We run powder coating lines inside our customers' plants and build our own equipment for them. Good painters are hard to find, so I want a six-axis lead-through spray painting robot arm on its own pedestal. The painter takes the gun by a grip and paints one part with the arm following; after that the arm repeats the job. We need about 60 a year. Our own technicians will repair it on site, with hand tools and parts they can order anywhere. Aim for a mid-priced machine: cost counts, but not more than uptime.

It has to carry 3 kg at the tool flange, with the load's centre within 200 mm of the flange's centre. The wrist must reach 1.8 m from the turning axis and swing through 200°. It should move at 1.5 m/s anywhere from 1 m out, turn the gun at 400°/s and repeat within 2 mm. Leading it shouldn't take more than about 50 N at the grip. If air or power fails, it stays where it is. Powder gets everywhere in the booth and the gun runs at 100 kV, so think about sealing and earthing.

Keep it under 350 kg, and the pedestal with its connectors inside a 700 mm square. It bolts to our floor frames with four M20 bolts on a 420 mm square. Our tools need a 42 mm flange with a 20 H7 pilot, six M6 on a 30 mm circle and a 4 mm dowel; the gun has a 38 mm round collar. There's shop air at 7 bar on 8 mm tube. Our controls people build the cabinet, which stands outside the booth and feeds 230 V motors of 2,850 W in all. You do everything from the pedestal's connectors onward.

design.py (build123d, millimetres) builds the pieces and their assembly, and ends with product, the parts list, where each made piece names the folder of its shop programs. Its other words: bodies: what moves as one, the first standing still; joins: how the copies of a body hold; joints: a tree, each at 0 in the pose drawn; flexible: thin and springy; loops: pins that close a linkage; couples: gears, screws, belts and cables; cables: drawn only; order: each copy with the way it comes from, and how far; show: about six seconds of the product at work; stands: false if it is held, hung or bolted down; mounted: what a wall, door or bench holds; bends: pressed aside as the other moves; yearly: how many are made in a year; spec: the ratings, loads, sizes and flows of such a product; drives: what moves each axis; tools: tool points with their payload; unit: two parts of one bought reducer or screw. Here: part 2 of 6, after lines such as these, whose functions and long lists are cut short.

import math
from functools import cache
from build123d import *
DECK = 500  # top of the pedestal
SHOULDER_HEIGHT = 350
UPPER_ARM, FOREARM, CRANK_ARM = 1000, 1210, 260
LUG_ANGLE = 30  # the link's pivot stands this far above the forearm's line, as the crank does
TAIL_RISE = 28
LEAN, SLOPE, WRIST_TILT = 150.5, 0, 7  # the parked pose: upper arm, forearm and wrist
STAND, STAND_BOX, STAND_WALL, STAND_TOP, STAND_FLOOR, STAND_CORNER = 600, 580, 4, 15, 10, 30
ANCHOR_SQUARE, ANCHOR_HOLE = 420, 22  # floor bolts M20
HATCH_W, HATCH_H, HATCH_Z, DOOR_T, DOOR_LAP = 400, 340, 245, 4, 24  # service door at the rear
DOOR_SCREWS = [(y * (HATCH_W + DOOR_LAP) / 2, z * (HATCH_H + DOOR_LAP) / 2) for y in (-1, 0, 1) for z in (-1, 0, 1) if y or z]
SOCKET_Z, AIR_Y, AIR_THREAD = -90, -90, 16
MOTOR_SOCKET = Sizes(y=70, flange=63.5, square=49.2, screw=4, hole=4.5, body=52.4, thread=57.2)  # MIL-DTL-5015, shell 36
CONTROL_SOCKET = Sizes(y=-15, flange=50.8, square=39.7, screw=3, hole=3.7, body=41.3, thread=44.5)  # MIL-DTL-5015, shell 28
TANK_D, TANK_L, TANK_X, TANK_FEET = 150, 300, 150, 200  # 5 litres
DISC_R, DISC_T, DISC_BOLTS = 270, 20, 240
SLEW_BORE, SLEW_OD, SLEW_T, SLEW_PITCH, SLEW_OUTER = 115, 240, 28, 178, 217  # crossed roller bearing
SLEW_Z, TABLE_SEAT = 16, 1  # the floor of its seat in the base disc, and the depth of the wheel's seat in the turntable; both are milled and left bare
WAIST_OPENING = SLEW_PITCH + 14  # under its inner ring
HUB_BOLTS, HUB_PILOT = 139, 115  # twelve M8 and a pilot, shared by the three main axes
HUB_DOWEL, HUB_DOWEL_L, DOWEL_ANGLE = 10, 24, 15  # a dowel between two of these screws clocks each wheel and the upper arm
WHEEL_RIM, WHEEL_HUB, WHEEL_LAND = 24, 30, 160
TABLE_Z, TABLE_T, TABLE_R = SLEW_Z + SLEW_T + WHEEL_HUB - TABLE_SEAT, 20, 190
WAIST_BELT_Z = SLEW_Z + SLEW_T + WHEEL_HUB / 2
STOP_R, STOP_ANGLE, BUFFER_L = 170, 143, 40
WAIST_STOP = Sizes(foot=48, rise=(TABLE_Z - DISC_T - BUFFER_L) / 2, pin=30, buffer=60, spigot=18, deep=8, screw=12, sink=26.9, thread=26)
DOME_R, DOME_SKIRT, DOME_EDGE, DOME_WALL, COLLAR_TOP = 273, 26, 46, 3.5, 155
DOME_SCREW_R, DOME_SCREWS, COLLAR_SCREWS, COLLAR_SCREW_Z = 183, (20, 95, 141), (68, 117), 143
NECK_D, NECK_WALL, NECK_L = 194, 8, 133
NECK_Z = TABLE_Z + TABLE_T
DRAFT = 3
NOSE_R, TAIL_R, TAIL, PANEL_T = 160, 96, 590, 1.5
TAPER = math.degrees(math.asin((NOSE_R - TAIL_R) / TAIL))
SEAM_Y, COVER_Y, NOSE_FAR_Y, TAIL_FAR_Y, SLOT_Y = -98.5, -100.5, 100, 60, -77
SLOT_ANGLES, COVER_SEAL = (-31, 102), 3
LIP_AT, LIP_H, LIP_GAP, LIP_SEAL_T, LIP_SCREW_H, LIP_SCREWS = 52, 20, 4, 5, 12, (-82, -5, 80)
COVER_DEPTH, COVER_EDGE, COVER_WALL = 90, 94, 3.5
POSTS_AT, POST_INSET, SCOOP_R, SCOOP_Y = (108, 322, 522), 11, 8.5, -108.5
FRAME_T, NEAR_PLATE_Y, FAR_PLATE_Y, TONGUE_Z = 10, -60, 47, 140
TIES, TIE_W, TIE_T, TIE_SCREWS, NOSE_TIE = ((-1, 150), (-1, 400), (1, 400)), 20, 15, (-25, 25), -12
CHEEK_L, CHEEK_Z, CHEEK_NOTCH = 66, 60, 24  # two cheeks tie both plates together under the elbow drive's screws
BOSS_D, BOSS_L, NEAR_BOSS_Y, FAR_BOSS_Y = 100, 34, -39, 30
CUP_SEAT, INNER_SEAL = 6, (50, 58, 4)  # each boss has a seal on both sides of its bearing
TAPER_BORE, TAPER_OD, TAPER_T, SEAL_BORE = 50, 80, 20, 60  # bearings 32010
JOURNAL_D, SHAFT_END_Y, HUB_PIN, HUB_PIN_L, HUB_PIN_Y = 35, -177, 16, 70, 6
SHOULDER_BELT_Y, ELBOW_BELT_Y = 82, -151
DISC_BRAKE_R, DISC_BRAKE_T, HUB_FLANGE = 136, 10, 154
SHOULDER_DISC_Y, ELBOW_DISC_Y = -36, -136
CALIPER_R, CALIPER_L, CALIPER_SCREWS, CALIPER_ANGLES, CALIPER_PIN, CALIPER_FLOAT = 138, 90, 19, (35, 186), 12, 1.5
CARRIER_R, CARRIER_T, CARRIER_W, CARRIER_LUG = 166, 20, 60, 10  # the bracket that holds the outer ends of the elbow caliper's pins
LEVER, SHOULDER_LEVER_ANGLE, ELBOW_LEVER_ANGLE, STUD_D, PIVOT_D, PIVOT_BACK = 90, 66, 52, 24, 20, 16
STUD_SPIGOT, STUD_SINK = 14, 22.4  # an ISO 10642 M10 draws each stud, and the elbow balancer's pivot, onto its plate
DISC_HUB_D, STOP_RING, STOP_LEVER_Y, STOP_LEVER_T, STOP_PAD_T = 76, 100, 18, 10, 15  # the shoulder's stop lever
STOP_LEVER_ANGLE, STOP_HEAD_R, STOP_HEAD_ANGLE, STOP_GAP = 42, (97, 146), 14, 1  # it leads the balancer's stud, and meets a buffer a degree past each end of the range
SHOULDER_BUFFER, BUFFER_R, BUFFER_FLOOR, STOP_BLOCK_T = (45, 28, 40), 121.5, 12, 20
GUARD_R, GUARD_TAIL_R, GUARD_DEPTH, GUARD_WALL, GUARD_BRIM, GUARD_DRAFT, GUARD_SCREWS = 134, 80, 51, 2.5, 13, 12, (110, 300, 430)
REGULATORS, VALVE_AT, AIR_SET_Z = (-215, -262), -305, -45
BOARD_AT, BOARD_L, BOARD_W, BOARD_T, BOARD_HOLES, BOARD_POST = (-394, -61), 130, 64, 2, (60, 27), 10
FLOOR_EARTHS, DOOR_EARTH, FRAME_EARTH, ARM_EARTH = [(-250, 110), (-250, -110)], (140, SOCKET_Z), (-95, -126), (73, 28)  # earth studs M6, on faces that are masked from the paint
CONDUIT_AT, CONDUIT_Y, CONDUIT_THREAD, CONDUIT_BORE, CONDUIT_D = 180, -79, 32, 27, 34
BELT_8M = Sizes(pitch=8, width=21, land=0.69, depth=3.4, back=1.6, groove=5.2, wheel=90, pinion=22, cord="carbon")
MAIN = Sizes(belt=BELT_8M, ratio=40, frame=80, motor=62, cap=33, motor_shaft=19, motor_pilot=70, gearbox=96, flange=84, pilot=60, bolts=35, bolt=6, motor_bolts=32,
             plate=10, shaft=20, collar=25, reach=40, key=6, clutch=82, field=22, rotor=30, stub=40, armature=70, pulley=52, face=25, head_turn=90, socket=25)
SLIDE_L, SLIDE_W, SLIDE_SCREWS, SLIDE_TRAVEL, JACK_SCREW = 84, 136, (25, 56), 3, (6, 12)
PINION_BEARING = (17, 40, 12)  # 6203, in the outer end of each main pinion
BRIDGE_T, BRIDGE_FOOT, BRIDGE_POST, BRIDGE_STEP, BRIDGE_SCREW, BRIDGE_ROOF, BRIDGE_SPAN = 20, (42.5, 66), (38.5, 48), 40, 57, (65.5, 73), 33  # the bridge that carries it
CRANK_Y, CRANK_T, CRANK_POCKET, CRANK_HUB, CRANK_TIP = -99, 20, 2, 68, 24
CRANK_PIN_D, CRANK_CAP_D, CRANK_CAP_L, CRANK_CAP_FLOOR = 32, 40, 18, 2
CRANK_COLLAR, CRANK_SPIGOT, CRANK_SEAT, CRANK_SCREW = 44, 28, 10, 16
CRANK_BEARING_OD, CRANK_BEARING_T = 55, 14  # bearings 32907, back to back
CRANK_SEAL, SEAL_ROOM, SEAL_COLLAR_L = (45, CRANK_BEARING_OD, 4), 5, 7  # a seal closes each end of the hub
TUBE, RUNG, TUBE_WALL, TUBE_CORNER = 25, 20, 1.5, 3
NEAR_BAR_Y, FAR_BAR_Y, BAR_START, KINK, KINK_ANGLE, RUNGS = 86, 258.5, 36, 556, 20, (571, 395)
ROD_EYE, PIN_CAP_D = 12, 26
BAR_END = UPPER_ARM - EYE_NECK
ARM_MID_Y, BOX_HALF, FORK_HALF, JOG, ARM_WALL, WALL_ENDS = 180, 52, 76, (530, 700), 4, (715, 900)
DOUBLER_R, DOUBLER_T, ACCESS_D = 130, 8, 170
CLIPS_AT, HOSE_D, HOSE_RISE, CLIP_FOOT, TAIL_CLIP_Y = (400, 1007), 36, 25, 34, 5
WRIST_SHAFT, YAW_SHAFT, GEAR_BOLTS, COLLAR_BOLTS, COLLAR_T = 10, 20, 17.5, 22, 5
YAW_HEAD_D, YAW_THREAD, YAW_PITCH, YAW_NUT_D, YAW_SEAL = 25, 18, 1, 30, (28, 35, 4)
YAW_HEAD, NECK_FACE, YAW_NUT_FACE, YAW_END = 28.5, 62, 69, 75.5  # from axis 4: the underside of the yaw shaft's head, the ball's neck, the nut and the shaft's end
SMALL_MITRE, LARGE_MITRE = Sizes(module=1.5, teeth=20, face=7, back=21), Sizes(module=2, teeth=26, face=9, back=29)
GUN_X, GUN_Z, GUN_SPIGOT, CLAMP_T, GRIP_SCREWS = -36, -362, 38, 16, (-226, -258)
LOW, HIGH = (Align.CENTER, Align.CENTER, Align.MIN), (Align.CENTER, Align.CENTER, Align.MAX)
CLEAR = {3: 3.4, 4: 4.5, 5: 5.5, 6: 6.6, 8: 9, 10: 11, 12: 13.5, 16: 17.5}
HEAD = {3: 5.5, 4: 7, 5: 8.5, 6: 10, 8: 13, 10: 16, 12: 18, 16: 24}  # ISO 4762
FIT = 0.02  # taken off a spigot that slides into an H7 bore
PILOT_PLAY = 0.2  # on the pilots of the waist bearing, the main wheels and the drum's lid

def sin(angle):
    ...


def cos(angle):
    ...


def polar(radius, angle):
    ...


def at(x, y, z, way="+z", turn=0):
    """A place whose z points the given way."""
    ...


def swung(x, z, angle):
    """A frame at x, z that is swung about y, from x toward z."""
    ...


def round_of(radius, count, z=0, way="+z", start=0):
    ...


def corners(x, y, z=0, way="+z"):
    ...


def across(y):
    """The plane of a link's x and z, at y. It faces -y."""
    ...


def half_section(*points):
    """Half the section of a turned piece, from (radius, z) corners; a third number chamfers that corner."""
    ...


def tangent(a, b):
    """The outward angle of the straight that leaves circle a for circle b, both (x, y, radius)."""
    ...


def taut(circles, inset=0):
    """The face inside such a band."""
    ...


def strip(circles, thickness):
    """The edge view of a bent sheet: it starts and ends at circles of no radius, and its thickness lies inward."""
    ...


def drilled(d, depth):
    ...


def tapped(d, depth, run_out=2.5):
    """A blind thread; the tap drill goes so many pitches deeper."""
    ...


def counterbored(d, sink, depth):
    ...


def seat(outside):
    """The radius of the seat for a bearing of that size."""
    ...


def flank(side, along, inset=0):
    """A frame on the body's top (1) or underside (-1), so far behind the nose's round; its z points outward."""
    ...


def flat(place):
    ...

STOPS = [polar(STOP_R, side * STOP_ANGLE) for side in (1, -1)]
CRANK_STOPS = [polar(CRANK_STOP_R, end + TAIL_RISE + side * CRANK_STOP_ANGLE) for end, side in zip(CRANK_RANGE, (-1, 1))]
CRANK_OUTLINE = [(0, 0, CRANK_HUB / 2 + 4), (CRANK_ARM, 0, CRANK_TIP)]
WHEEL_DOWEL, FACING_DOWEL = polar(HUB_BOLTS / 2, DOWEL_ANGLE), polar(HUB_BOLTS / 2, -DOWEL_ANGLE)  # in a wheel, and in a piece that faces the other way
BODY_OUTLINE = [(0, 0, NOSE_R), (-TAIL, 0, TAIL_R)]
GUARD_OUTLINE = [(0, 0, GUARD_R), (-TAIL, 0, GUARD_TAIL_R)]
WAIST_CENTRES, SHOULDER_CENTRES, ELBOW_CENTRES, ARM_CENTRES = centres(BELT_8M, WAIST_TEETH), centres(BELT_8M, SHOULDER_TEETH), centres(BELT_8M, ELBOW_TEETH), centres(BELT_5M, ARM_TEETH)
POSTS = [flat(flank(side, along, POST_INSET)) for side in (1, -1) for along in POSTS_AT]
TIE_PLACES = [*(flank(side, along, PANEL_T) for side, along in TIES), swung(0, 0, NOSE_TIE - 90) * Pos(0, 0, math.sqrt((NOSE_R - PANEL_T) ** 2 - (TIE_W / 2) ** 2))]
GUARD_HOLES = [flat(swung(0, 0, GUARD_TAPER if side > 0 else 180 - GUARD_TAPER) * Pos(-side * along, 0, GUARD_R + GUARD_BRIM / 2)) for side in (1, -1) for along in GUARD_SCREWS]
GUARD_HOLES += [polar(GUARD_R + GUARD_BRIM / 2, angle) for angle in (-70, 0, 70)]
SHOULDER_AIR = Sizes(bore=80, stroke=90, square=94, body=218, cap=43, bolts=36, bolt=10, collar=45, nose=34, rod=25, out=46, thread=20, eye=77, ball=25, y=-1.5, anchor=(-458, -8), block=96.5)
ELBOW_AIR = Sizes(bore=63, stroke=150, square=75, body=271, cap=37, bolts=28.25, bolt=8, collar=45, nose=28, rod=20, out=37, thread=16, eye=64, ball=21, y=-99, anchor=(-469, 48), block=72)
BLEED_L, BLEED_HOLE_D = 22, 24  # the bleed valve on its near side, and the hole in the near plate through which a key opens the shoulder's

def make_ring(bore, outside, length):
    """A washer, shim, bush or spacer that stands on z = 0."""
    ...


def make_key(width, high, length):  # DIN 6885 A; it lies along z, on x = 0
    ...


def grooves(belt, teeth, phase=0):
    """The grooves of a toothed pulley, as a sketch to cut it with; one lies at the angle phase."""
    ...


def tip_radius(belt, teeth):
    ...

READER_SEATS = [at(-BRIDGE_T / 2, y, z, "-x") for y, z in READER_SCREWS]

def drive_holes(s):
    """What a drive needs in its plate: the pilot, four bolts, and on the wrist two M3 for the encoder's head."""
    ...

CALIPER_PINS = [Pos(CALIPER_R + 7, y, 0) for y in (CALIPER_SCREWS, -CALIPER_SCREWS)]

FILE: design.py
def mitre_blank(g):
    """Teeth and root cone of a straight mitre gear: the pitch cone's apex is the origin, and a tooth lies on +x."""
    cone, m, root = g.module * g.teeth / math.sqrt(2), g.module, 1.25 * g.module
    toe = (cone - g.face) / cone
    spot = lambda high, scale, side=0: Vector(scale * (cone + high) / math.sqrt(2), scale * side, scale * (cone - high) / math.sqrt(2))
    flanks = [(-1.5, 0.95), (-0.6, 0.91), (0, 0.73), (0.55, 0.5), (1, 0.28)]  # height and half thickness, in modules
    outline = [(h * m, w * m) for h, w in flanks] + [(h * m, -w * m) for h, w in flanks[::-1]]
    tooth = Solid.make_loft([Wire.make_polygon([spot(h, scale, w) for h, w in outline]) for scale in (toe + 0.002, 0.998)], ruled=True)
    inner, outer, under, behind = spot(-root, toe), spot(-root, 1), spot(-1.7 * m, toe), spot(-1.7 * m, 1)
    with BuildPart() as blank:
        revolve(half_section((0, under.Z), (under.X, under.Z), (inner.X, inner.Z), (outer.X, outer.Z), (behind.X, behind.Z), (0, behind.Z)), Axis.Z)
        with PolarLocations(0, g.teeth):
            add(tooth)
    return blank.part


SMALL_FRONT = round((SMALL_MITRE.module * SMALL_MITRE.teeth / math.sqrt(2) - SMALL_MITRE.face) * (1 + 3.4 / SMALL_MITRE.teeth / math.sqrt(2)) / math.sqrt(2) - 0.3, 1)


@cache
def make_small_mitre():
    with BuildPart() as gear:
        add(mitre_blank(SMALL_MITRE))
        revolve(half_section((0, SMALL_FRONT), (7.5, SMALL_FRONT), (7.5, 14), (9, 14), (9, SMALL_MITRE.back), (0, SMALL_MITRE.back)), Axis.Z)
        Cylinder(WRIST_SHAFT / 2, 60, mode=Mode.SUBTRACT)
        Box(WRIST_SHAFT + 2 * 1.4, 3, 60, mode=Mode.SUBTRACT)  # two keyways
    return gear.part


def make_side_mitre():  # it runs on the cross shaft and carries the drum's near bearing
    with BuildPart() as gear:
        add(mitre_blank(LARGE_MITRE))
        revolve(half_section((0, 27), (22, 27), (24.5, 28.6), (24.5, LARGE_MITRE.back), (22.5 + FIT / 2, LARGE_MITRE.back), (22.5 + FIT / 2, 36, 0.3), (13, 36), (13, 38), (0, 38)), Axis.Z)
        revolve(half_section((0, 0), (seat(19), 0), (seat(19), 27), (7.5, 27), (7.5, 31), (seat(19), 31), (seat(19), 38), (0, 38)), Axis.Z, mode=Mode.SUBTRACT)
        with Locations(round_of(GEAR_BOLTS, 4, 36)):
            drilled(4, 9)
    return gear.part


def make_yaw_mitre():  # it lies under the yaw shaft's head, on two keys
    recess = YAW_HEAD_D / 2 + 0.1
    with BuildPart() as gear:
        add(mitre_blank(LARGE_MITRE))
        revolve(half_section((0, 27), (17, 27), (17, 31.5), (14, 31.5), (14, 39), (0, 39)), Axis.Z)
        revolve(half_section((0, 0), (recess, 0), (recess, YAW_HEAD), (YAW_SHAFT / 2, YAW_HEAD), (YAW_SHAFT / 2, 39), (0, 39)), Axis.Z, mode=Mode.SUBTRACT)
        Box(YAW_SHAFT + 2 * 1.8, 4, 39, align=LOW, mode=Mode.SUBTRACT)
    return gear.part


def make_gun_collar():  # the gun points to -z; its hoses come in at the top
    with BuildPart() as collar:
        revolve(half_section((0, 0), (GUN_SPIGOT / 2, 0), (GUN_SPIGOT / 2, 24, 1), (0, 24)), Axis.Z)
        with Locations((6, 0, 24)):
            Cylinder(11.5, 12, align=LOW)
        with Locations((-12, 0, 24)):
            Cylinder(5.5, 10, align=LOW)
    return collar.part


def make_gun_barrel():  # round the voltage cascade and the powder tube
    with BuildPart() as barrel:
        with BuildSketch(Plane.XZ):
            with BuildLine():
                Spline((28, 0), (30.5, -45), (28, -125), (21.5, -206))
                Polyline((21.5, -206), (5.5, -206), (5.5, 0), (28, 0))
            make_face()
        revolve(axis=Axis.Z)
    return barrel.part


def make_gun_sleeve():
    with BuildPart() as sleeve:
        revolve(half_section((5.5, -206), (21.5, -206), (21.5, -274), (16, -286), (5.5, -286)), Axis.Z)
    return sleeve.part


def make_gun_nozzle():
    with BuildPart() as nozzle:
        revolve(half_section((5.5, -286), (11.5, -286), (11.5, -318, 2), (5.5, -318)), Axis.Z)
        with Locations((0, 0, -318)):  # flat jet
            Box(30, 4, 20, mode=Mode.SUBTRACT)
    return nozzle.part


@cache
def make_grip_button(d):
    r = d / 2
    with BuildPart() as button:
        revolve(half_section((0, -10), (r, -10), (r, 0), (r + 2, 0), (r + 2, 2.5), (r - 0.5, 2.5), (r - 0.5, 6, 1), (0, 6)), Axis.Z)
    return button.part


# Pedestal


def make_pedestal_floor():
    with BuildPart() as floor:
        with BuildSketch():
            RectangleRounded(STAND, STAND, STAND_CORNER)
            with Locations((-90, 0)):
                RectangleRounded(240, 340, 40, mode=Mode.SUBTRACT)
            with Locations([Pos(TANK_X, 0) * place for place in corners(TANK_D / 2 + 12, TANK_FEET / 2)]):
                Circle(4, mode=Mode.SUBTRACT)
            with Locations(FLOOR_EARTHS):
                Circle(3, mode=Mode.SUBTRACT)
            with Locations(corners(ANCHOR_SQUARE / 2, ANCHOR_SQUARE / 2)):
                Circle(ANCHOR_HOLE / 2, mode=Mode.SUBTRACT)
        extrude(amount=STAND_FLOOR)
    return floor.part


@cache
def make_pedestal_shell():  # one side and half of the front
    edge, bend = STAND_BOX / 2, 2.5 * STAND_WALL
    with BuildPart() as shell:
        with BuildSketch():
            add(strip([(-edge, -edge, 0), (edge - bend, bend - edge, bend), (edge, 0, 0)], STAND_WALL))
        extrude(amount=DECK - STAND_TOP - STAND_FLOOR)
    return shell.part


def make_pedestal_back():  # its origin is the hatch's middle, and z points out
    with BuildPart() as back:
        with BuildSketch():
            with Locations((0, STAND_FLOOR - HATCH_Z)):
                Rectangle(STAND_BOX - 2 * STAND_WALL, DECK - STAND_TOP - STAND_FLOOR, align=(Align.CENTER, Align.MIN))
            RectangleRounded(HATCH_W, HATCH_H, 20, mode=Mode.SUBTRACT)
            with Locations(DOOR_SCREWS):
                Circle(2, mode=Mode.SUBTRACT)
        extrude(amount=-STAND_WALL)
    return back.part


def make_pedestal_top():
    with BuildPart() as top:
        with BuildSketch():
            RectangleRounded(STAND, STAND, STAND_CORNER)
            Circle(HUB_BOLTS / 2 + HEAD[8], mode=Mode.SUBTRACT)  # a key reaches the turntable's screws through it
            with Locations((-WAIST_CENTRES, 0)):
                RectangleRounded(SLIDE_L + 50, SLIDE_W + 10, 20, mode=Mode.SUBTRACT)
            with PolarLocations(DISC_BOLTS, 8, 22.5):
                Circle(6, mode=Mode.SUBTRACT)
        extrude(amount=-STAND_TOP)
    return top.part


def make_connector_door():
    with BuildPart() as door:
        with BuildSketch():
            RectangleRounded(HATCH_W + 2 * DOOR_LAP, HATCH_H + 2 * DOOR_LAP, 12)
            with Locations(DOOR_SCREWS):
                Circle(CLEAR[4] / 2, mode=Mode.SUBTRACT)
            for s in (MOTOR_SOCKET, CONTROL_SOCKET):
                with Locations((s.y, SOCKET_Z)):
                    Circle(s.body / 2 + 0.5, mode=Mode.SUBTRACT)
                    with GridLocations(s.square, s.square, 2, 2):
                        Circle(s.screw / 2, mode=Mode.SUBTRACT)
            with Locations(DOOR_EARTH):
                Circle(3, mode=Mode.SUBTRACT)
            with Locations((AIR_Y, SOCKET_Z)):
                Circle(AIR_THREAD / 2 + 0.25, mode=Mode.SUBTRACT)
        extrude(amount=DOOR_T)
    return door.part


# Foot

WAIST_PLATE_Z = WAIST_BELT_Z - MAIN.pulley
KEY_GROOVE = (8, 5)  # a key reaches the waist's jack screws through two such grooves


def drive_window(size, notches=SLIDE_W + 12):
    """The window that a main drive reaches through, with notches of that span for its bridge or its socket."""
    with BuildSketch() as window:
        RectangleRounded(size + 2 * SLIDE_TRAVEL, size + 3, 6)
        if notches:
            RectangleRounded(32, notches, 6)
    return window.sketch


def make_base_disc():
    with BuildPart() as disc:
        with BuildSketch():
            Circle(DISC_R)
            Circle(WAIST_OPENING / 2, mode=Mode.SUBTRACT)
            with Locations((-WAIST_CENTRES, 0)):
                add(drive_window(MAIN.flange), mode=Mode.SUBTRACT)
                with Locations((SLIDE_L / 2, 0)):  # for the clutch's and the encoder's leads
                    RectangleRounded(50, 64, 8, mode=Mode.SUBTRACT)
            with Locations([(-WAIST_CENTRES + place.position.X, place.position.Y) for place in corners(*SLIDE_SCREWS)]):
                Circle(4, mode=Mode.SUBTRACT)
            with PolarLocations(STOP_R, 2, 90):  # M8, for lifting eyes and to hold it on the mill
                Circle(4, mode=Mode.SUBTRACT)
        extrude(amount=DISC_T)
        with BuildSketch():  # the drive's plate slides in this pocket
            with Locations((-WAIST_CENTRES, 0)):
                RectangleRounded(SLIDE_L + 2 * SLIDE_TRAVEL + 4, SLIDE_W + 1, 10)
        extrude(amount=WAIST_PLATE_Z, mode=Mode.SUBTRACT)
        with BuildSketch():
            with Locations([(-WAIST_CENTRES - 0.75 * SLIDE_L, side * SLIDE_SCREWS[1]) for side in (1, -1)]):
                SlotCenterToCenter(SLIDE_L / 2, KEY_GROOVE[0])
        extrude(amount=KEY_GROOVE[1], mode=Mode.SUBTRACT)
        with Locations((0, 0, DISC_T)):  # the bearing's seat
            drilled(SLEW_OD + PILOT_PLAY, DISC_T - SLEW_Z)
        with Locations(round_of(SLEW_OUTER / 2, 12, SLEW_Z, start=15)):  # M8
            drilled(8, SLEW_Z)
        with Locations([at(*stop, 0, "-z") for stop in STOPS]):
            CounterSinkHole(WAIST_STOP.spigot / 2, WAIST_STOP.sink / 2, DISC_T, 90)
        with Locations(round_of(DISC_BOLTS, 8, DISC_T, start=22.5)):
            drilled(CLEAR[12], DISC_T)
    return disc.part


@cache
def make_main_wheel():  # the toothed wheel of axes 1, 2 and 3
    tip, rim, hub, bore = tip_radius(BELT_8M, BELT_8M.wheel), WHEEL_RIM / 2, WHEEL_HUB / 2, HUB_PILOT / 2
    with BuildPart() as wheel:
        revolve(half_section((bore, -hub, 1), (WHEEL_LAND / 2, -hub), (WHEEL_LAND / 2, -rim), (tip, -rim), (tip, rim), (WHEEL_LAND / 2, rim), (WHEEL_LAND / 2, hub), (bore, hub, 1)), Axis.Z)
        extrude(grooves(BELT_8M, BELT_8M.wheel), amount=rim, both=True, mode=Mode.SUBTRACT)
        with Locations(round_of(HUB_BOLTS / 2, 12, hub)):
            counterbored(8, 9, WHEEL_HUB)
        with Locations((*WHEEL_DOWEL, hub)):
            drilled(HUB_DOWEL, WHEEL_HUB)
    return wheel.part


def make_waist_sleeve():  # it centres bearing, wheel and turntable, and guides the cables
    top, tight, outside = SLEW_T + WHEEL_HUB + 8, SLEW_BORE / 2 + 0.04, (HUB_PILOT - PILOT_PLAY) / 2
    with BuildPart() as sleeve:
        revolve(half_section((50, 0, 2), (tight, 0, 0.5), (tight, SLEW_T - 2), (outside, SLEW_T - 1), (outside, top, 1), (50, top, 2)), Axis.Z)
    return sleeve.part


def make_turntable():
    dome_screws = [polar(DOME_SCREW_R, side * angle) for angle in DOME_SCREWS for side in (1, -1)]
    with BuildPart() as table:
        with BuildSketch():
            Circle(TABLE_R)
            Circle(HUB_PILOT / 2, mode=Mode.SUBTRACT)
            with PolarLocations(HUB_BOLTS / 2, 12):
                Circle(4, mode=Mode.SUBTRACT)
            with Locations(WHEEL_DOWEL):
                Circle(HUB_DOWEL / 2, mode=Mode.SUBTRACT)
            with Locations(dome_screws):
                Circle(2.5, mode=Mode.SUBTRACT)
            with PolarLocations(142, 5, 60, 300):
                Circle(26, mode=Mode.SUBTRACT)
        extrude(amount=TABLE_T)
        with Locations(at(0, 0, 0, "-z")):  # the wheel's seat
            drilled(WHEEL_LAND + 4, TABLE_SEAT)
        with Locations([at(*screw, 0, "-z") for screw in dome_screws]):
            drilled(CLEAR[5], 8)
        with Locations((STOP_R, 0, TABLE_T)):
            CounterSinkHole(WAIST_STOP.spigot / 2, WAIST_STOP.sink / 2, TABLE_T, 90)
    return table.part


@cache
def make_stop_peg(s):  # it stands on z = 0 with its spigot in a plate, and carries a buffer sleeve
    spigot, top = s.spigot / 2 - FIT, s.rise + BUFFER_L
    with BuildPart() as peg:
        revolve(half_section((0, -s.deep), (spigot, -s.deep, 0.3), (spigot, 0), (s.foot / 2, 0), (s.foot / 2, s.rise, 0.5), (s.pin / 2, s.rise), (s.pin / 2, top, 1), (0, top)), Axis.Z)
        with Locations(at(0, 0, -s.deep, "-z")):
            tapped(s.screw, s.thread)
    return peg.part


def make_buffer_sleeve(s):  # drawn before it is stretched onto its peg
    return make_ring(s.pin - 0.6, s.buffer, BUFFER_L)


def make_neck():  # its top is a saddle for the frame's plates
    with BuildPart() as neck:
        with BuildSketch():
            Circle(NECK_D / 2)
            Circle(NECK_D / 2 - NECK_WALL, mode=Mode.SUBTRACT)
        extrude(amount=NECK_L)
        with Locations(at(0, 0, SHOULDER_HEIGHT - NECK_Z, "+y")):
            Cylinder(NOSE_R - PANEL_T, 2 * NECK_D, mode=Mode.SUBTRACT)
        with Locations([Rot(0, 0, side * angle) * at(NECK_D / 2, 0, COLLAR_SCREW_Z - NECK_Z, "+x") for angle in COLLAR_SCREWS for side in (1, -1)]):
            drilled(5, NECK_WALL + 2)
    return neck.part


COLLAR_R = NECK_D / 2 + DOME_WALL + 0.3  # outside, at the top


def dome_line(rise=0):
    """The outside of the foot's cover, from under its skirt to rise above its collar."""
    top, blend, lean = NECK_Z + DOME_WALL, 10, sin(DRAFT) / cos(DRAFT)
    shoulder = (DOME_R - DOME_EDGE / cos(DRAFT) - (top - DOME_EDGE - DOME_SKIRT) * lean, top - DOME_EDGE, DOME_EDGE)
    return [(DOME_R + 5 * lean, DOME_SKIRT - 5, 0), shoulder, (COLLAR_R + (COLLAR_TOP - top - blend) * lean + blend / cos(DRAFT), top + blend, -blend), (COLLAR_R - (5 + rise) * lean, COLLAR_TOP + 5 + rise, 0)]


def make_foot_cover(side):  # side -1 is the near half, 1 the far half
    with BuildPart() as cover:
        with BuildSketch(Plane.XZ) as section:
            add(strip(dome_line(), DOME_WALL))
        revolve(axis=Axis.Z, revolution_arc=180 * side)
        with Locations((0, side * (DOME_R + 0.5), DOME_SKIRT)):
            Box(4 * DOME_R, 2 * DOME_R, COLLAR_TOP - DOME_SKIRT, align=LOW, mode=Mode.INTERSECT)
        with Locations([(*polar(DOME_SCREW_R, side * angle), NECK_Z + DOME_WALL) for angle in DOME_SCREWS]):
            drilled(CLEAR[5], DOME_WALL)
        with Locations([Rot(0, 0, side * angle) * at(COLLAR_R + 3, 0, COLLAR_SCREW_Z, "+x") for angle in COLLAR_SCREWS]):
            drilled(CLEAR[5], 10)
    return cover.part


@cache
def make_slide_plate():  # a main drive is bolted to it; two jack screws in its rear edge bear on the screws in its slots, and so tension the belt
    with BuildPart() as plate:
        with BuildSketch():
            RectangleRounded(SLIDE_L, SLIDE_W, 12)
            add(drive_holes(MAIN), mode=Mode.SUBTRACT)
            with Locations(corners(*SLIDE_SCREWS)):
                SlotCenterToCenter(2 * SLIDE_TRAVEL, CLEAR[8], mode=Mode.SUBTRACT)
            with Locations((0, BRIDGE_SCREW), (0, -BRIDGE_SCREW)):  # M10
                Circle(5, mode=Mode.SUBTRACT)
        extrude(amount=-MAIN.plate)
        with Locations([at(-SLIDE_L / 2, side * SLIDE_SCREWS[1], -MAIN.plate / 2, "-x") for side in (1, -1)]):
            drilled(JACK_SCREW[0], SLIDE_L / 2 - SLIDE_SCREWS[0])
    return plate.part


PINION_BEARING_Z = MAIN.pulley + MAIN.face / 2 - PINION_BEARING[2]
BRIDGE_SEATS = [Pos(0, side * BRIDGE_SCREW, BRIDGE_STEP) for side in (1, -1)]


def bridge_outline(spare=0):
    """The arch of a pinion's bridge, with so much to spare under its feet."""
    (inside, outside), (post_in, post_out), (under, top) = BRIDGE_FOOT, BRIDGE_POST, BRIDGE_ROOF
    half = [(BRIDGE_T / 2, under - 0.5), (BRIDGE_T / 2 + 2, under), (BRIDGE_SPAN, under), (post_in, under - 2.5), (post_in, BRIDGE_STEP + 3.5), (inside, BRIDGE_STEP), (inside, -spare), (outside, -spare),
            (outside, BRIDGE_STEP), (post_out, BRIDGE_STEP), (post_out, under - 0.5), (BRIDGE_SPAN, top)]
    with BuildSketch(Plane.YZ) as outline:
        Polygon(*half, *((-y, z) for y, z in half[::-1]), align=None)
    return outline.sketch


@cache
def make_pinion_bridge():  # it stands on the slide plate, 0.5 clear of the clutch's flange; its stub slides into the bearing, which centres it before its screws are tightened, and takes seven tenths of the belt's pull
    with BuildPart() as bridge:
        extrude(bridge_outline(), amount=BRIDGE_T / 2, both=True)
        with Locations((0, 0, PINION_BEARING_Z)):
            Cylinder(PINION_BEARING[0] / 2 - FIT, BRIDGE_ROOF[0] - PINION_BEARING_Z, align=LOW)
        with Locations(BRIDGE_SEATS):
            drilled(CLEAR[10], BRIDGE_STEP)
        with Locations(READER_SEATS):
            tapped(3, 9)
    return bridge.part


# Shoulder body

SHOULDER_PLATE_Y, ELBOW_PLATE_Y = SHOULDER_BELT_Y - MAIN.pulley, ELBOW_BELT_Y + MAIN.pulley
CALIPER_HOLES = [flat(swung(0, 0, angle) * Pos(CALIPER_R + 7, 0, z)) for angle in CALIPER_ANGLES for z in (CALIPER_SCREWS, -CALIPER_SCREWS)]
CARRIER_SCREWS = [Pos(CARRIER_R, y, -CARRIER_LUG) for y in (CALIPER_SCREWS, -CALIPER_SCREWS)]
CARRIER_HOLES = [flat(swung(0, 0, CALIPER_ANGLES[1]) * Pos(CARRIER_R, 0, z)) for z in (CALIPER_SCREWS, -CALIPER_SCREWS)]
AIR_SET_HOLES = [(x, AIR_SET_Z + z) for x in (*REGULATORS, VALVE_AT) for z in (26, -26)]
BOARD_POSTS = [(BOARD_AT[0] + i * BOARD_HOLES[0], BOARD_AT[1] + j * BOARD_HOLES[1]) for i in (1, -1) for j in (1, -1)]
INNER_SEAL_Z = CUP_SEAT - 1 - INNER_SEAL[2]


def frame_outline(y):
    """What both frame plates share: the body's outline, a tongue that stands in the neck, and the holes for the bearing boss and the cylinder's pivot."""
    tongue = math.sqrt((NECK_D / 2 - NECK_WALL) ** 2 - max(abs(y), abs(y + FRAME_T)) ** 2) - 0.1
    with BuildSketch() as outline:
        add(taut(BODY_OUTLINE, PANEL_T))
        with Locations(Rot(0, 0, TAIL_RISE) * Pos(0, -100)):
            Rectangle(2 * tongue, SHOULDER_HEIGHT - TONGUE_Z - 100, align=(Align.CENTER, Align.MAX))
        Circle(BOSS_D / 2 + 0.15, mode=Mode.SUBTRACT)
        with Locations(SHOULDER_AIR.anchor):
            Circle(PIVOT_D / 2, mode=Mode.SUBTRACT)
    return outline.sketch


def make_near_plate():
    with BuildPart() as plate:
        with BuildSketch(across(NEAR_PLATE_Y)):
            add(frame_outline(NEAR_PLATE_Y))
            with Locations((-SHOULDER_CENTRES, 0)):
                RectangleRounded(SLIDE_L + 6, SLIDE_W + 4, 12, mode=Mode.SUBTRACT)
            with Locations((-ELBOW_CENTRES, 0)):
                add(drive_window(MAIN.flange, 2 * CHEEK_Z - 4), mode=Mode.SUBTRACT)
            with Locations((-270, 50)):
                SlotOverall(190, 70, mode=Mode.SUBTRACT)
            with Locations((-200, -112)):  # air lines and the pressure switch's lead to the far side
                Circle(14, mode=Mode.SUBTRACT)
            with Locations([(place.position.X - ELBOW_CENTRES, place.position.Y) for place in corners(*SLIDE_SCREWS)]):
                Circle(4, mode=Mode.SUBTRACT)
            for places, d in ((POSTS, 5), (CALIPER_HOLES, CLEAR[8]), (CARRIER_HOLES, 10), ([BLEED_HOLE], BLEED_HOLE_D), (AIR_SET_HOLES, 4), (BOARD_POSTS, 3), ([FRAME_EARTH], 6)):
                with Locations(places):
                    Circle(d / 2, mode=Mode.SUBTRACT)
        extrude(amount=FRAME_T, dir=(0, 1, 0))
        with Locations([at(x, NEAR_PLATE_Y + FRAME_T, z, "+y") for x, z in (ELBOW_AIR.anchor, *CRANK_STOPS)]):
            CounterSinkHole(STUD_SPIGOT / 2, STUD_SINK / 2, FRAME_T, 90)
    return plate.part


def make_far_plate():
    with BuildPart() as plate:
        with BuildSketch(across(FAR_PLATE_Y)):
            add(frame_outline(FAR_PLATE_Y))
            with Locations((-SHOULDER_CENTRES, 0)):
                add(drive_window(MAIN.flange), mode=Mode.SUBTRACT)
            with Locations((-ELBOW_CENTRES, 0)):
                add(drive_window(MAIN.flange, 0), mode=Mode.SUBTRACT)
            with Locations((-290, 0)):
                SlotOverall(240, 140, mode=Mode.SUBTRACT)
            with Locations([(place.position.X - SHOULDER_CENTRES, place.position.Y) for place in corners(*SLIDE_SCREWS)]):
                Circle(4, mode=Mode.SUBTRACT)
            with Locations(GUARD_HOLES):
                Circle(2, mode=Mode.SUBTRACT)
            with Locations(CALIPER_HOLES[2:]):  # a key reaches the elbow brake's screws through these
                Circle(8, mode=Mode.SUBTRACT)
            with Locations(ELBOW_AIR.anchor):  # and the elbow pivot's screw goes in through this
                Circle(12, mode=Mode.SUBTRACT)
            with Locations(CRANK_STOPS):  # for the key of the crank's stops
                Circle(6, mode=Mode.SUBTRACT)
        extrude(amount=FRAME_T, dir=(0, 1, 0))
    return plate.part


@cache
def make_frame_tie():  # its outer face is z = 0
    with BuildPart() as tie:
        with Locations((0, NEAR_PLATE_Y + FRAME_T, 0)):
            Box(TIE_W, FAR_PLATE_Y - NEAR_PLATE_Y - FRAME_T, TIE_T, align=(Align.CENTER, Align.MIN, Align.MAX))
        with Locations([(0, y, 0) for y in TIE_SCREWS]):
            drilled(5, TIE_T)
    return tie.part


@cache
def make_tail_cheek():  # it hands the moment of the elbow's belt to both plates, as a pull and a push in their planes; y is the robot's
    plug = ELBOW_PLATE_Y + MAIN.plate + MAIN.gearbox + MAIN.socket
    with BuildPart() as cheek:
        with BuildSketch():
            with Locations((0, NEAR_PLATE_Y + FRAME_T)):
                Rectangle(CHEEK_L, FAR_PLATE_Y - NEAR_PLATE_Y - FRAME_T, align=(Align.CENTER, Align.MIN))
            with Locations((0, FAR_PLATE_Y)):  # for the servo's plug
                SlotCenterToCenter(2 * (FAR_PLATE_Y - plug), CHEEK_NOTCH, rotation=90, mode=Mode.SUBTRACT)
        extrude(amount=FRAME_T)
    return cheek.part


@cache
def make_bearing_boss():  # welded in; the inboard seal stands on a lip, and the bearing's cup over it
    lip, seal = INNER_SEAL[0] / 2 + 2, seat(INNER_SEAL[1])
    with BuildPart() as boss:
        revolve(half_section((lip, 0), (BOSS_D / 2, 0, 1), (BOSS_D / 2, BOSS_L, 1), (seat(TAPER_OD), BOSS_L, 1), (seat(TAPER_OD), CUP_SEAT), (35, CUP_SEAT), (35, CUP_SEAT - 1), (seal, CUP_SEAT - 1, 0.4),
                             (seal, INNER_SEAL_Z), (lip, INNER_SEAL_Z)), Axis.Z)
    return boss.part


def neck_opening(side):
    """What the neck takes from the front (1) or the rear (-1) panel."""
    view = swung(0, 0, TAIL_RISE + side * 29) * Pos(0, 0, -NOSE_R - 20)
    rim = [polar(NECK_D / 2 + 1.5, angle) for angle in range(-75, 76, 15)]
    rim = [(view.inverse() * swung(0, 0, TAIL_RISE) * Pos(side * x, y, -math.sqrt(NOSE_R**2 - x * x))).position for x, y in rim]
    with BuildPart() as opening:
        with BuildSketch(Plane(view)):
            with BuildLine():
                Spline([(p.X, p.Y) for p in rim])
                Line((rim[-1].X, rim[-1].Y), (rim[0].X, rim[0].Y))
            make_face()
        extrude(amount=45)
    return opening.part


def panel_end(side):
    """Where the front (1) or the rear (-1) panel ends beside the neck."""
    return (*flat(swung(0, 0, TAIL_RISE + side * 19) * Pos(-side * 1, 0, -NOSE_R)), 0)


def lip(along, side):
    """The bend and the end of a panel's upstanding flange, whose face is so far along the top."""
    top = flank(1, along)
    return [(*flat(top * Pos(side * (PANEL_T + 2), 0, 2)), -2), (*flat(top * Pos(side * PANEL_T, 0, LIP_H)), 0)]


def make_nose_panel():
    with BuildPart() as panel:
        with BuildSketch(across(SEAM_Y)):
            add(strip([panel_end(1), (0, 0, NOSE_R), *lip(LIP_AT, 1)], PANEL_T))
        extrude(amount=NOSE_FAR_Y - SEAM_Y, dir=(0, 1, 0))
        with BuildSketch(across(SEAM_Y)):  # the crank's slot
            add(slot_sector())
        extrude(amount=SLOT_Y - SEAM_Y, dir=(0, 1, 0), mode=Mode.SUBTRACT)
        add(neck_opening(1), mode=Mode.SUBTRACT)
        with Locations([flank(1, LIP_AT) * at(3, y, LIP_SCREW_H, "+x") for y in LIP_SCREWS], [TIE_PLACES[-1] * Pos(0, y, 4) for y in TIE_SCREWS]):
            drilled(CLEAR[5], 6)
    return panel.part


TAIL_CLIP = swung(-TAIL, 0, 130) * at(0, TAIL_CLIP_Y, TAIL_R, turn=90) * Pos(0, CLIP_FOOT, 0)  # it holds the hoses behind the tail


def make_tail_panel():  # from the lip over the top, round the tail and back to the neck
    with BuildPart() as panel:
        with BuildSketch(across(SEAM_Y)):
            add(strip([*lip(LIP_AT + LIP_GAP, -1)[::-1], (-TAIL, 0, TAIL_R), (0, 0, NOSE_R), panel_end(-1)], PANEL_T))
        extrude(amount=TAIL_FAR_Y - SEAM_Y, dir=(0, 1, 0))
        with Locations(flank(1, LIP_AT + LIP_GAP) * Pos(0, TAIL_FAR_Y, LIP_H)):  # an ear for the third screw
            Box(PANEL_T, NOSE_FAR_Y - TAIL_FAR_Y - 8, LIP_H - 5, align=(Align.MAX, Align.MIN, Align.MAX))
        add(neck_opening(-1), mode=Mode.SUBTRACT)
        with Locations([flank(1, LIP_AT + LIP_GAP) * at(1, y, LIP_SCREW_H, "+x") for y in LIP_SCREWS], [place * Pos(0, y, 4) for place in TIE_PLACES[:2] for y in TIE_SCREWS]):
            drilled(CLEAR[5], 6)
        with Locations(TAIL_CLIP * Pos(0, -CLIP_FOOT, 1)):
            drilled(CLEAR[5], 4)
        with Locations(flank(-1, CONDUIT_AT) * Pos(0, CONDUIT_Y, 1)):
            drilled(CONDUIT_THREAD + 0.5, 4)
    return panel.part


def make_lip_seal():  # rubber, squeezed by a fifth between the two flanges
    with BuildPart() as seal:
        with BuildSketch():
            with Locations((0, 2)):
                Rectangle(NOSE_FAR_Y - SEAM_Y, LIP_H - 2, align=(Align.CENTER, Align.MIN))
            with Locations([(y, LIP_SCREW_H) for y in LIP_SCREWS]):
                Circle(CLEAR[5] / 2, mode=Mode.SUBTRACT)
        extrude(amount=-LIP_SEAL_T)
    return seal.part

def slot_sector():
    """The sector in which the crank swings."""
    with BuildSketch() as sector:
        Polygon((0, 0), *(polar(3 * NOSE_R, angle) for angle in (SLOT_ANGLES[0], sum(SLOT_ANGLES) / 2, SLOT_ANGLES[1])), align=None)
    return sector.sketch


def make_slot_brush():  # its back is bonded under the slot's edge, and its bristles part round the crank
    back, edge = NOSE_R - PANEL_T, SLOT_Y + 0.5
    with BuildPart() as brush:
        for y, length, outside, inside in ((edge, 7, back, back - 4), (COVER_Y, edge - COVER_Y, back - 0.5, back - 3)):
            with BuildSketch(across(y)):
                Circle(outside)
                Circle(inside, mode=Mode.SUBTRACT)
                add(slot_sector(), mode=Mode.INTERSECT)
            extrude(amount=length, dir=(0, 1, 0))
        with BuildSketch(across(COVER_Y)):
            add(taut(CRANK_OUTLINE, -0.5), rotation=SLOPE + LUG_ANGLE + TAIL_RISE)
        extrude(amount=edge - COVER_Y, dir=(0, 1, 0), mode=Mode.SUBTRACT)
    return brush.part


def make_cover_seal():  # foam on the side cover's rim, which the panels' edges squeeze by a third
    with BuildPart() as seal:
        with BuildSketch():
            add(taut(BODY_OUTLINE))
            add(taut(BODY_OUTLINE, COVER_SEAL), mode=Mode.SUBTRACT)
            add(slot_sector(), mode=Mode.SUBTRACT)
        extrude(amount=-COVER_SEAL)
    return seal.part


@cache
def cover_body(inset):
    """The side cover as a solid that stands on z = 0, so far under its outside."""
    with BuildPart() as scoop:  # for a screw; it is open toward +x
        with BuildSketch(Plane.XY.offset(COVER_Y - SCOOP_Y - inset)):
            with Locations((20, 0)):
                SlotCenterToCenter(40, 2 * (SCOOP_R + inset * (1 - sin(2 * DRAFT)) / cos(2 * DRAFT)))
        extrude(amount=COVER_DEPTH, taper=-2 * DRAFT)
        fillet(scoop.edges().group_by(Axis.Z)[0], 2 + inset)
    with BuildPart() as body:
        with BuildSketch(Plane.XY.offset(COVER_DEPTH - COVER_EDGE - 5)):
            add(taut(BODY_OUTLINE, inset - 0.25))
        extrude(amount=COVER_EDGE + 5 - inset)
        fillet(body.edges().group_by(Axis.Z)[-1], COVER_EDGE - inset)
        split(bisect_by=Plane.XY)
        with Locations([Location(post, math.copysign(90 + TAPER, post[1])) for post in POSTS]):
            add(scoop.part, mode=Mode.SUBTRACT)
        fillet(body.edges(Select.NEW), 5.5 - inset)
    return body.part


def make_side_cover():
    with BuildPart() as cover:
        add(cover_body(0))
        add(cover_body(COVER_WALL), mode=Mode.SUBTRACT)
        with Locations([(*post, COVER_Y - SCOOP_Y) for post in POSTS]):
            drilled(CLEAR[5], COVER_WALL)
    return cover.part


@cache
def pan(base, top, depth, edge, inset, slant=1):
    """A formed pan as a solid that stands on z = 0, so far under its outside. A slanted wall is so many times thicker, measured level."""
    lid = [tuple(b + (a - b) * inset / depth for a, b in zip(low, high)) for low, high in zip(base, top)]
    with BuildPart() as body:
        loft([taut(list(base), inset * slant), Pos(0, 0, depth - inset) * taut(lid, inset * slant)], ruled=True)
        fillet(body.edges().group_by(Axis.Z)[-1], edge - inset)
    return body.part


def guard_body(inset):
    lean = GUARD_DEPTH * sin(GUARD_DRAFT) / cos(GUARD_DRAFT)
    return pan(tuple(GUARD_OUTLINE), tuple((x, z, r - lean) for x, z, r in GUARD_OUTLINE), GUARD_DEPTH, 7, inset)


def make_belt_guard(side):  # on the body's far side; the nose's (1) and the tail's (-1) piece slide off under the upper arm
    with BuildPart() as guard:
        add(guard_body(0))
        extrude(taut(GUARD_OUTLINE, -GUARD_BRIM), amount=GUARD_WALL)
        add(guard_body(GUARD_WALL), mode=Mode.SUBTRACT)
        with Locations((0, 0, GUARD_DEPTH)):
            drilled(WHEEL_LAND + 6, GUARD_WALL)
        with Locations([(*hole, GUARD_WALL) for hole in GUARD_HOLES]):
            drilled(CLEAR[4], GUARD_WALL)
        split(bisect_by=Plane((side * 0.5, 0, 0), z_dir=(side, 0, 0)))
    return guard.part


ARM_FACE_Y = ARM_MID_Y - BOX_HALF
NEAR_CUP_Y, FAR_CUP_Y = NEAR_BOSS_Y - CUP_SEAT, FAR_BOSS_Y + CUP_SEAT
ARM_HUB_Y, ARM_HUB_END_Y = SHOULDER_BELT_Y - WHEEL_HUB / 2 - 1, ARM_FACE_Y + ARM_WALL + DOUBLER_T
CRANK_HUB_Y = (-77, -165)  # its far and its near face
CRANK_CONES_Y = (CRANK_HUB_Y[0] - SEAL_ROOM, CRANK_HUB_Y[1] + SEAL_ROOM)
CRANK_CUPS_Y = (CRANK_CONES_Y[0] - CRANK_BEARING_T, CRANK_CONES_Y[1] + CRANK_BEARING_T)
SHAFT_KEY_Y, SHAFT_KEY_L = 103, 70


def keyway(shaft, width, depth, z, length):
    """A closed keyway on +x."""
    return Pos(shaft / 2 - depth, 0, z) * make_key(width, depth + 3, length)


def make_shoulder_shaft():  # z is the robot's y
    land, journal, step = TAPER_BORE / 2, JOURNAL_D / 2, CRANK_HUB_Y[0] + 6
    with BuildPart() as shaft:
        revolve(half_section((0, SHAFT_END_Y), (journal, SHAFT_END_Y, 1.2), (journal, step), (land, step, 1), (land, ARM_HUB_END_Y), (29, ARM_HUB_END_Y), (29, ARM_HUB_END_Y + 6, 1), (0, ARM_HUB_END_Y + 6)), Axis.Z)
        add(keyway(TAPER_BORE, 14, 5.5, SHAFT_KEY_Y, SHAFT_KEY_L), mode=Mode.SUBTRACT)
        with Locations(at(-land, 0, HUB_PIN_Y, "-x")):
            drilled(HUB_PIN, TAPER_BORE)
    return shaft.part


def hub_keyway(bore, width, depth):
    Box(bore / 2 + depth, width, 600, align=(Align.MIN, Align.CENTER, Align.CENTER), mode=Mode.SUBTRACT)


def make_arm_hub():  # it joins the shoulder's wheel, the shaft and the upper arm; z is the robot's y
    pilot, bore, wheel = (HUB_PILOT - PILOT_PLAY) / 2, TAPER_BORE / 2, SHOULDER_BELT_Y + WHEEL_HUB / 2
    with BuildPart() as hub:
        revolve(half_section((bore, ARM_HUB_Y, 1), (38, ARM_HUB_Y, 1), (38, wheel - 10), (pilot, wheel - 10, 1), (pilot, wheel), (WHEEL_LAND / 2, wheel, 1), (WHEEL_LAND / 2, ARM_FACE_Y, 1), (pilot, ARM_FACE_Y),
                             (pilot, ARM_HUB_END_Y, 1), (bore, ARM_HUB_END_Y, 1)), Axis.Z)
        hub_keyway(TAPER_BORE, 14, 3.8)
        with Locations(round_of(HUB_BOLTS / 2, 12, ARM_FACE_Y)):
            drilled(8, ARM_FACE_Y - wheel)
        with Locations((*FACING_DOWEL, ARM_FACE_Y)):
            drilled(HUB_DOWEL, ARM_FACE_Y - wheel)
    return hub.part


def make_disc_hub():  # it carries the shoulder's brake disc and stop lever, and is pinned to the shaft; z is the robot's y
    pilot, bore, body, face = (HUB_PILOT - PILOT_PLAY) / 2, TAPER_BORE / 2, DISC_HUB_D / 2, SHOULDER_DISC_Y + DISC_BRAKE_T
    with BuildPart() as hub:
        revolve(half_section((bore, SHOULDER_DISC_Y, 1), (pilot, SHOULDER_DISC_Y, 1), (pilot, face), (HUB_FLANGE / 2, face), (HUB_FLANGE / 2, face + 9, 0.5), (body, face + 9), (body, FAR_BOSS_Y - 2, 1), (bore, FAR_BOSS_Y - 2, 1)), Axis.Z)
        with Locations(round_of(HUB_BOLTS / 2, 6, face + 9, start=30)):
            drilled(8, 9)
        with Locations(at(-body, 0, HUB_PIN_Y, "-x")):
            drilled(HUB_PIN, DISC_HUB_D)
    return hub.part


@cache
def make_brake_disc():  # also the balancer's lever
    with BuildPart() as disc:
        with BuildSketch():
            Circle(DISC_BRAKE_R)
            Circle(HUB_PILOT / 2, mode=Mode.SUBTRACT)
            with Locations(FACING_DOWEL):
                Circle(HUB_DOWEL / 2, mode=Mode.SUBTRACT)
        extrude(amount=DISC_BRAKE_T)
        with Locations(at(LEVER, 0, 0, "-z")):
            CounterSinkHole(STUD_SPIGOT / 2, STUD_SINK / 2, DISC_BRAKE_T, 90)
        with Locations(round_of(HUB_BOLTS / 2, 6, 0, "-z", 30)):
            CounterSinkHole(CLEAR[8] / 2, 9, DISC_BRAKE_T, 90)
    return disc.part


def make_caliper_carrier():  # it stands on the near plate behind the elbow's caliper, and its lug lies on the pins' outer ends, which are z = 0
    back = CARRIER_R + CARRIER_T / 2
    with BuildPart() as carrier:
        with Locations((back, 0, 0)):
            Box(CARRIER_T, CARRIER_W, CALIPER_L, align=(Align.MAX, Align.CENTER, Align.MIN))
            Box(back - CALIPER_R + 2, CARRIER_W, CARRIER_LUG, align=(Align.MAX, Align.CENTER, Align.MAX))
        with Locations(CALIPER_PINS):
            drilled(CLEAR[8], CARRIER_LUG)
        with Locations([place * at(0, 0, 0, "-z") for place in CARRIER_SCREWS]):
            drilled(CLEAR[10], CARRIER_LUG + CALIPER_L)
    return carrier.part


def stop_head():
    """The corners of the stop lever's head, whose two faces are radial."""
    (inside, outside), half = STOP_HEAD_R, STOP_HEAD_ANGLE
    return [polar(inside, -half), polar(outside, -half), polar(outside, half), polar(inside, half)]


def make_stop_lever():  # welded round the disc hub's far end, beyond the plane of the balancer's rod
    head, side = stop_head(), tangent((*stop_head()[-1], 0), (0, 0, STOP_RING / 2))
    with BuildPart() as lever:
        with BuildSketch():
            Circle(STOP_RING / 2)
            Polygon(polar(STOP_RING / 2, -side), *head, polar(STOP_RING / 2, side), align=None)
            Circle(DISC_HUB_D / 2 + 0.15, mode=Mode.SUBTRACT)
        extrude(amount=STOP_LEVER_T)
    return lever.part


def make_lever_pad():  # it widens the lever's head to the buffers
    with BuildPart() as pad:
        with BuildSketch():
            Polygon(*stop_head(), align=None)
        extrude(amount=STOP_PAD_T)
    return pad.part


@cache
def make_stop_block():  # welded to the far plate; its buffer stands on z = 0
    with BuildPart() as block:
        Box(SHOULDER_BUFFER[0], FAR_PLATE_Y - STOP_LEVER_Y, STOP_BLOCK_T, align=HIGH)
        drilled(6, STOP_BLOCK_T)
    return block.part


@cache
def make_block_buffer():  # its screw bears on a steel bush, deeper than the buffer is ever squeezed
    with BuildPart() as buffer:
        with BuildSketch():
            RectangleRounded(*SHOULDER_BUFFER[:2], 2)
        extrude(amount=SHOULDER_BUFFER[2])
        with Locations((0, 0, SHOULDER_BUFFER[2])):
            counterbored(6, SHOULDER_BUFFER[2] - BUFFER_FLOOR, SHOULDER_BUFFER[2])
    return buffer.part


def threaded_end(d, pitch, start, shoulder):
    """The corners of a male thread that runs from start up to a relief under its shoulder."""
    relief = (d / 2 - 0.75 * pitch, shoulder - 1.6 * pitch)
    return [(d / 2, start, 0.8 * pitch), (d / 2, relief[1]), relief, (relief[0], shoulder)]


def stud_collar(c, disc_y):
    return c.y - c.ball / 2 - disc_y - DISC_BRAKE_T


def stud_foot():
    """The corners of the spigot under a stud's shoulder, which is z = 0."""
    return (0, -3), (STUD_SPIGOT / 2 - FIT, -3, 0.3), (STUD_SPIGOT / 2 - FIT, 0)


def make_stud(c, disc_y):  # it stands on the brake disc and carries a balancer's rod end
    collar = stud_collar(c, disc_y)
    top = collar + c.ball - 0.2
    with BuildPart() as stud:
        revolve(half_section(*stud_foot(), (STUD_D / 2, 0), (STUD_D / 2, collar, 0.5), (c.thread / 2, collar), (c.thread / 2, top, 0.5), (0, top)), Axis.Z)
        with Locations(at(0, 0, -3, "-z")):
            tapped(10, 15)
        with Locations((0, 0, top)):
            tapped(8, 14)
    return stud.part


def make_pivot_block(c):  # on a cylinder's rear face, which is z = 0
    with BuildPart() as block:
        with BuildSketch():
            RectangleRounded(c.square - 2, c.block, 6)
        extrude(amount=-2 * PIVOT_BACK + 1)
        drilled(c.collar + 0.5, 4.2)
        with Locations((0, 0, -PIVOT_BACK)):
            Cylinder(11.5, c.block, rotation=(90, 0, 0), mode=Mode.SUBTRACT)
        with Locations(corners(c.bolts, c.bolts, 1 - 2 * PIVOT_BACK, "-z")):
            counterbored(c.bolt, c.bolt + 1, 2 * PIVOT_BACK)
    return block.part


def clip_groove(radius, z, depth, width):
    return [(radius, z), (radius - depth, z), (radius - depth, z + width), (radius, z + width)]


def make_shoulder_pivot():  # through both frame plates; z is the robot's y
    r, far = PIVOT_D / 2 - FIT, FAR_PLATE_Y + FRAME_T
    with BuildPart() as pin:
        revolve(half_section((0, NEAR_PLATE_Y - 2.5), (14, NEAR_PLATE_Y - 2.5, 0.5), (14, NEAR_PLATE_Y), (r, NEAR_PLATE_Y), *clip_groove(r, far, 0.5 - FIT, 1.3), (r, far + 4, 0.8), (0, far + 4)), Axis.Z)
    return pin.part


def make_elbow_pivot():  # it stands on the near plate
    r, top = PIVOT_D / 2 - FIT, ELBOW_AIR.block + 3.1
    with BuildPart() as pin:
        revolve(half_section(*stud_foot(), (15, 0), (15, 2.9), (r, 2.9), *clip_groove(r, top, 0.5 - FIT, 1.3), (r, top + 3.4, 0.5), (0, top + 3.4)), Axis.Z)
        with Locations(at(0, 0, -3, "-z")):
            tapped(10, 15)
    return pin.part


def make_near_sleeve():  # the boss's seal runs on its body and the crank's on its nose, and it passes the lock nut's thrust to the cone
    start, nose = NEAR_CUP_Y - TAPER_T, CRANK_SEAL[0] / 2
    length, body, recess = start - CRANK_CONES_Y[0], start - CRANK_HUB_Y[0] - 2, start - CRANK_HUB_Y[0] - 5.5
    with BuildPart() as sleeve:
        revolve(half_section((TAPER_BORE / 2 + FIT, 0, 0.5), (SEAL_BORE / 2, 0, 1), (SEAL_BORE / 2, body, 1), (nose, body), (nose, length, 0.8), (JOURNAL_D / 2 + 0.1, length), (JOURNAL_D / 2 + 0.1, recess),
                             (TAPER_BORE / 2 + FIT, recess)), Axis.Z)
    return sleeve.part


def make_seal_collar():  # under the lock nut; the crank's near seal runs on it
    bore, track = JOURNAL_D / 2 + FIT, CRANK_SEAL[0] / 2
    with BuildPart() as collar:
        revolve(half_section((bore, 0, 0.3), (track, 0, 0.8), (track, SEAL_COLLAR_L, 0.3), (bore, SEAL_COLLAR_L, 0.3)), Axis.Z)
    return collar.part


@cache
def make_spacer(bore, outside, length):
    with BuildPart() as spacer:
        revolve(half_section((bore / 2, 0), (outside / 2, 0), (outside / 2, length), (bore / 2, length)), Axis.Z)
    return spacer.part


def make_crank_hub():  # it turns on the shoulder shaft, and its narrow middle keeps the spacer in line; z is the robot's y
    pilot, face, body, bore = (HUB_PILOT - PILOT_PLAY) / 2, ELBOW_DISC_Y + DISC_BRAKE_T, CRANK_HUB / 2, seat(CRANK_BEARING_OD)
    (far, near), (far_cup, near_cup) = CRANK_HUB_Y, CRANK_CUPS_Y
    with BuildPart() as hub:
        revolve(half_section((bore, near, 0.5), (body, near, 1), (body, ELBOW_DISC_Y - 7), (pilot, ELBOW_DISC_Y - 7, 1), (pilot, face), (HUB_FLANGE / 2, face), (HUB_FLANGE / 2, face + 12, 0.5), (body, face + 12),
                             (body, far, 1), (bore, far, 0.5), (bore, far_cup), (24, far_cup), (21, far_cup - 3), (21, near_cup + 3), (24, near_cup), (bore, near_cup)), Axis.Z)
        with Locations(round_of(HUB_BOLTS / 2, 6, face + 12, start=30)):
            drilled(8, 12)
        with Locations((*FACING_DOWEL, face + 12)):
            drilled(HUB_DOWEL, 12)
    return hub.part


def make_crank():  # its root is a saddle that is welded to the hub
    with BuildPart() as crank:
        with BuildSketch(across(CRANK_Y)):
            add(taut(CRANK_OUTLINE))
            Rectangle(CRANK_HUB, 2 * CRANK_HUB, align=(Align.MAX, Align.CENTER), mode=Mode.SUBTRACT)
            Circle(CRANK_HUB / 2 + 0.1, mode=Mode.SUBTRACT)
            with Locations((CRANK_ARM, 0)):
                Circle(CLEAR[CRANK_SCREW] / 2, mode=Mode.SUBTRACT)
        extrude(amount=CRANK_T, dir=(0, 1, 0))
        with Locations(at(CRANK_ARM, CRANK_Y + CRANK_T, 0, "+y")):
            drilled(CRANK_SPIGOT, CRANK_SEAT)
        with BuildSketch(across(CRANK_Y)):  # pocket
            with Locations((206, 0)):
                Trapezoid(38, 54, 87, rotation=-90)
            fillet(vertices(), 6)
        extrude(amount=CRANK_POCKET, dir=(0, 1, 0), mode=Mode.SUBTRACT)
    return crank.part


ROD_BALL = 16  # width of the link's rod end


def make_crank_pin():  # its screw, at 100 kN, keeps the collar shut up to 770 N m; z is the robot's y
    face, ball, spigot = CRANK_Y + CRANK_T, NEAR_BAR_Y - ROD_BALL / 2, (CRANK_SPIGOT - FIT) / 2
    start, end = face - CRANK_SEAT + 0.5, ball + ROD_BALL - 0.2
    with BuildPart() as pin:
        revolve(half_section((0, start), (spigot, start, 0.5), (spigot, face), (CRANK_COLLAR / 2, face), (CRANK_COLLAR / 2, face + 7), (CRANK_PIN_D / 2, face + 15), (CRANK_PIN_D / 2, ball - 2, 1), (7.5, ball - 2), (7.5, ball),
                             (ROD_EYE / 2, ball), (ROD_EYE / 2, end, 0.5), (0, end)), Axis.Z)
        with Locations(at(0, 0, start, "-z")):
            tapped(CRANK_SCREW, 31, run_out=3)
        with Locations((0, 0, end)):
            tapped(6, 13)
    return pin.part


def make_crank_cap():
    hole, recess = CLEAR[CRANK_SCREW] / 2, HEAD[CRANK_SCREW] / 2 + 0.5
    with BuildPart() as cap:
        revolve(half_section((hole, 0), (CRANK_CAP_D / 2, 0, 0.5), (CRANK_CAP_D / 2, CRANK_CAP_L, 1.5), (recess, CRANK_CAP_L, 0.5), (recess, CRANK_CAP_FLOOR), (hole, CRANK_CAP_FLOOR)), Axis.Z)
    return cap.part


@cache
def make_end_cap(d):  # a countersunk M6 draws it onto a pin's end
    with BuildPart() as cap:
        revolve(half_section((CLEAR[6] / 2, 0), (d / 2, 0, 0.3), (d / 2, 5, 1), (6.72, 5), (CLEAR[6] / 2, 5 - 6.72 + CLEAR[6] / 2)), Axis.Z)
    return cap.part


def make_junction_board():
    with BuildPart() as board:
        with BuildSketch():
            Rectangle(BOARD_L, BOARD_W)
            with Locations(corners(*BOARD_HOLES)):
                Circle(1.6, mode=Mode.SUBTRACT)
        extrude(amount=BOARD_T)
    return board.part


# Link: x runs from the crank pin to the forearm

BAR_FACES = (NEAR_BAR_Y + TUBE / 2, FAR_BAR_Y - TUBE / 2)
KINK_MITRE = KINK_ANGLE / 2


def tube(size, start, end):
    """A length of square tube along x."""
    with BuildPart() as length:
        with BuildSketch(Plane.YZ.offset(start)):
            RectangleRounded(size, size, TUBE_CORNER)
            RectangleRounded(size - 2 * TUBE_WALL, size - 2 * TUBE_WALL, TUBE_CORNER - TUBE_WALL, mode=Mode.SUBTRACT)
        extrude(amount=end - start)
    return length.part


def make_near_bar():
    with BuildPart() as bar:
        add(tube(TUBE, BAR_START + 4, BAR_END))
    return bar.part


def make_far_bar():
    with BuildPart() as bar:
        add(tube(TUBE, KINK - TUBE, BAR_END))
        split(bisect_by=Plane((KINK, 0, 0), z_dir=(*polar(1, KINK_MITRE), 0)))
    return bar.part


BRACE_L = (FAR_BAR_Y - BAR_FACES[0]) / sin(KINK_ANGLE)


def make_link_brace():  # from the kink, at the origin, back to the near bar
    with BuildPart() as brace:
        add(tube(TUBE, -BRACE_L - 2 * TUBE, TUBE))
        split(bisect_by=Plane((0, 0, 0), z_dir=(*polar(-1, -KINK_MITRE), 0)))
        split(bisect_by=Plane((-BRACE_L, 0, 0), z_dir=(*polar(1, 90 - KINK_ANGLE), 0)))
        split(bisect_by=Plane((-BRACE_L - 28, 0, 0), z_dir=(1, 0, 0)))
    return brace.part


SHORT_RUNG_L = FAR_BAR_Y - (KINK - RUNGS[1]) * sin(KINK_ANGLE) / cos(KINK_ANGLE) - TUBE / 2 / cos(KINK_ANGLE) - BAR_FACES[0]


def make_long_rung():
    return tube(RUNG, 0, BAR_FACES[1] - BAR_FACES[0])


def make_short_rung():
    with BuildPart() as rung:
        add(tube(RUNG, 0, SHORT_RUNG_L + RUNG))
        split(bisect_by=Plane((SHORT_RUNG_L, 0, 0), z_dir=(*polar(-1, KINK_ANGLE), 0)))
    return rung.part


def make_link_plug():  # welded into the near bar; it takes the rod end
    with BuildPart() as plug:
        with BuildSketch():
            RectangleRounded(TUBE, TUBE, TUBE_CORNER)
        extrude(amount=4)
        with BuildSketch():
            RectangleRounded(TUBE - 2 * TUBE_WALL - 0.3, TUBE - 2 * TUBE_WALL - 0.3, TUBE_CORNER)
        extrude(amount=22)
        Cylinder(6, 60, mode=Mode.SUBTRACT)
    return plug.part
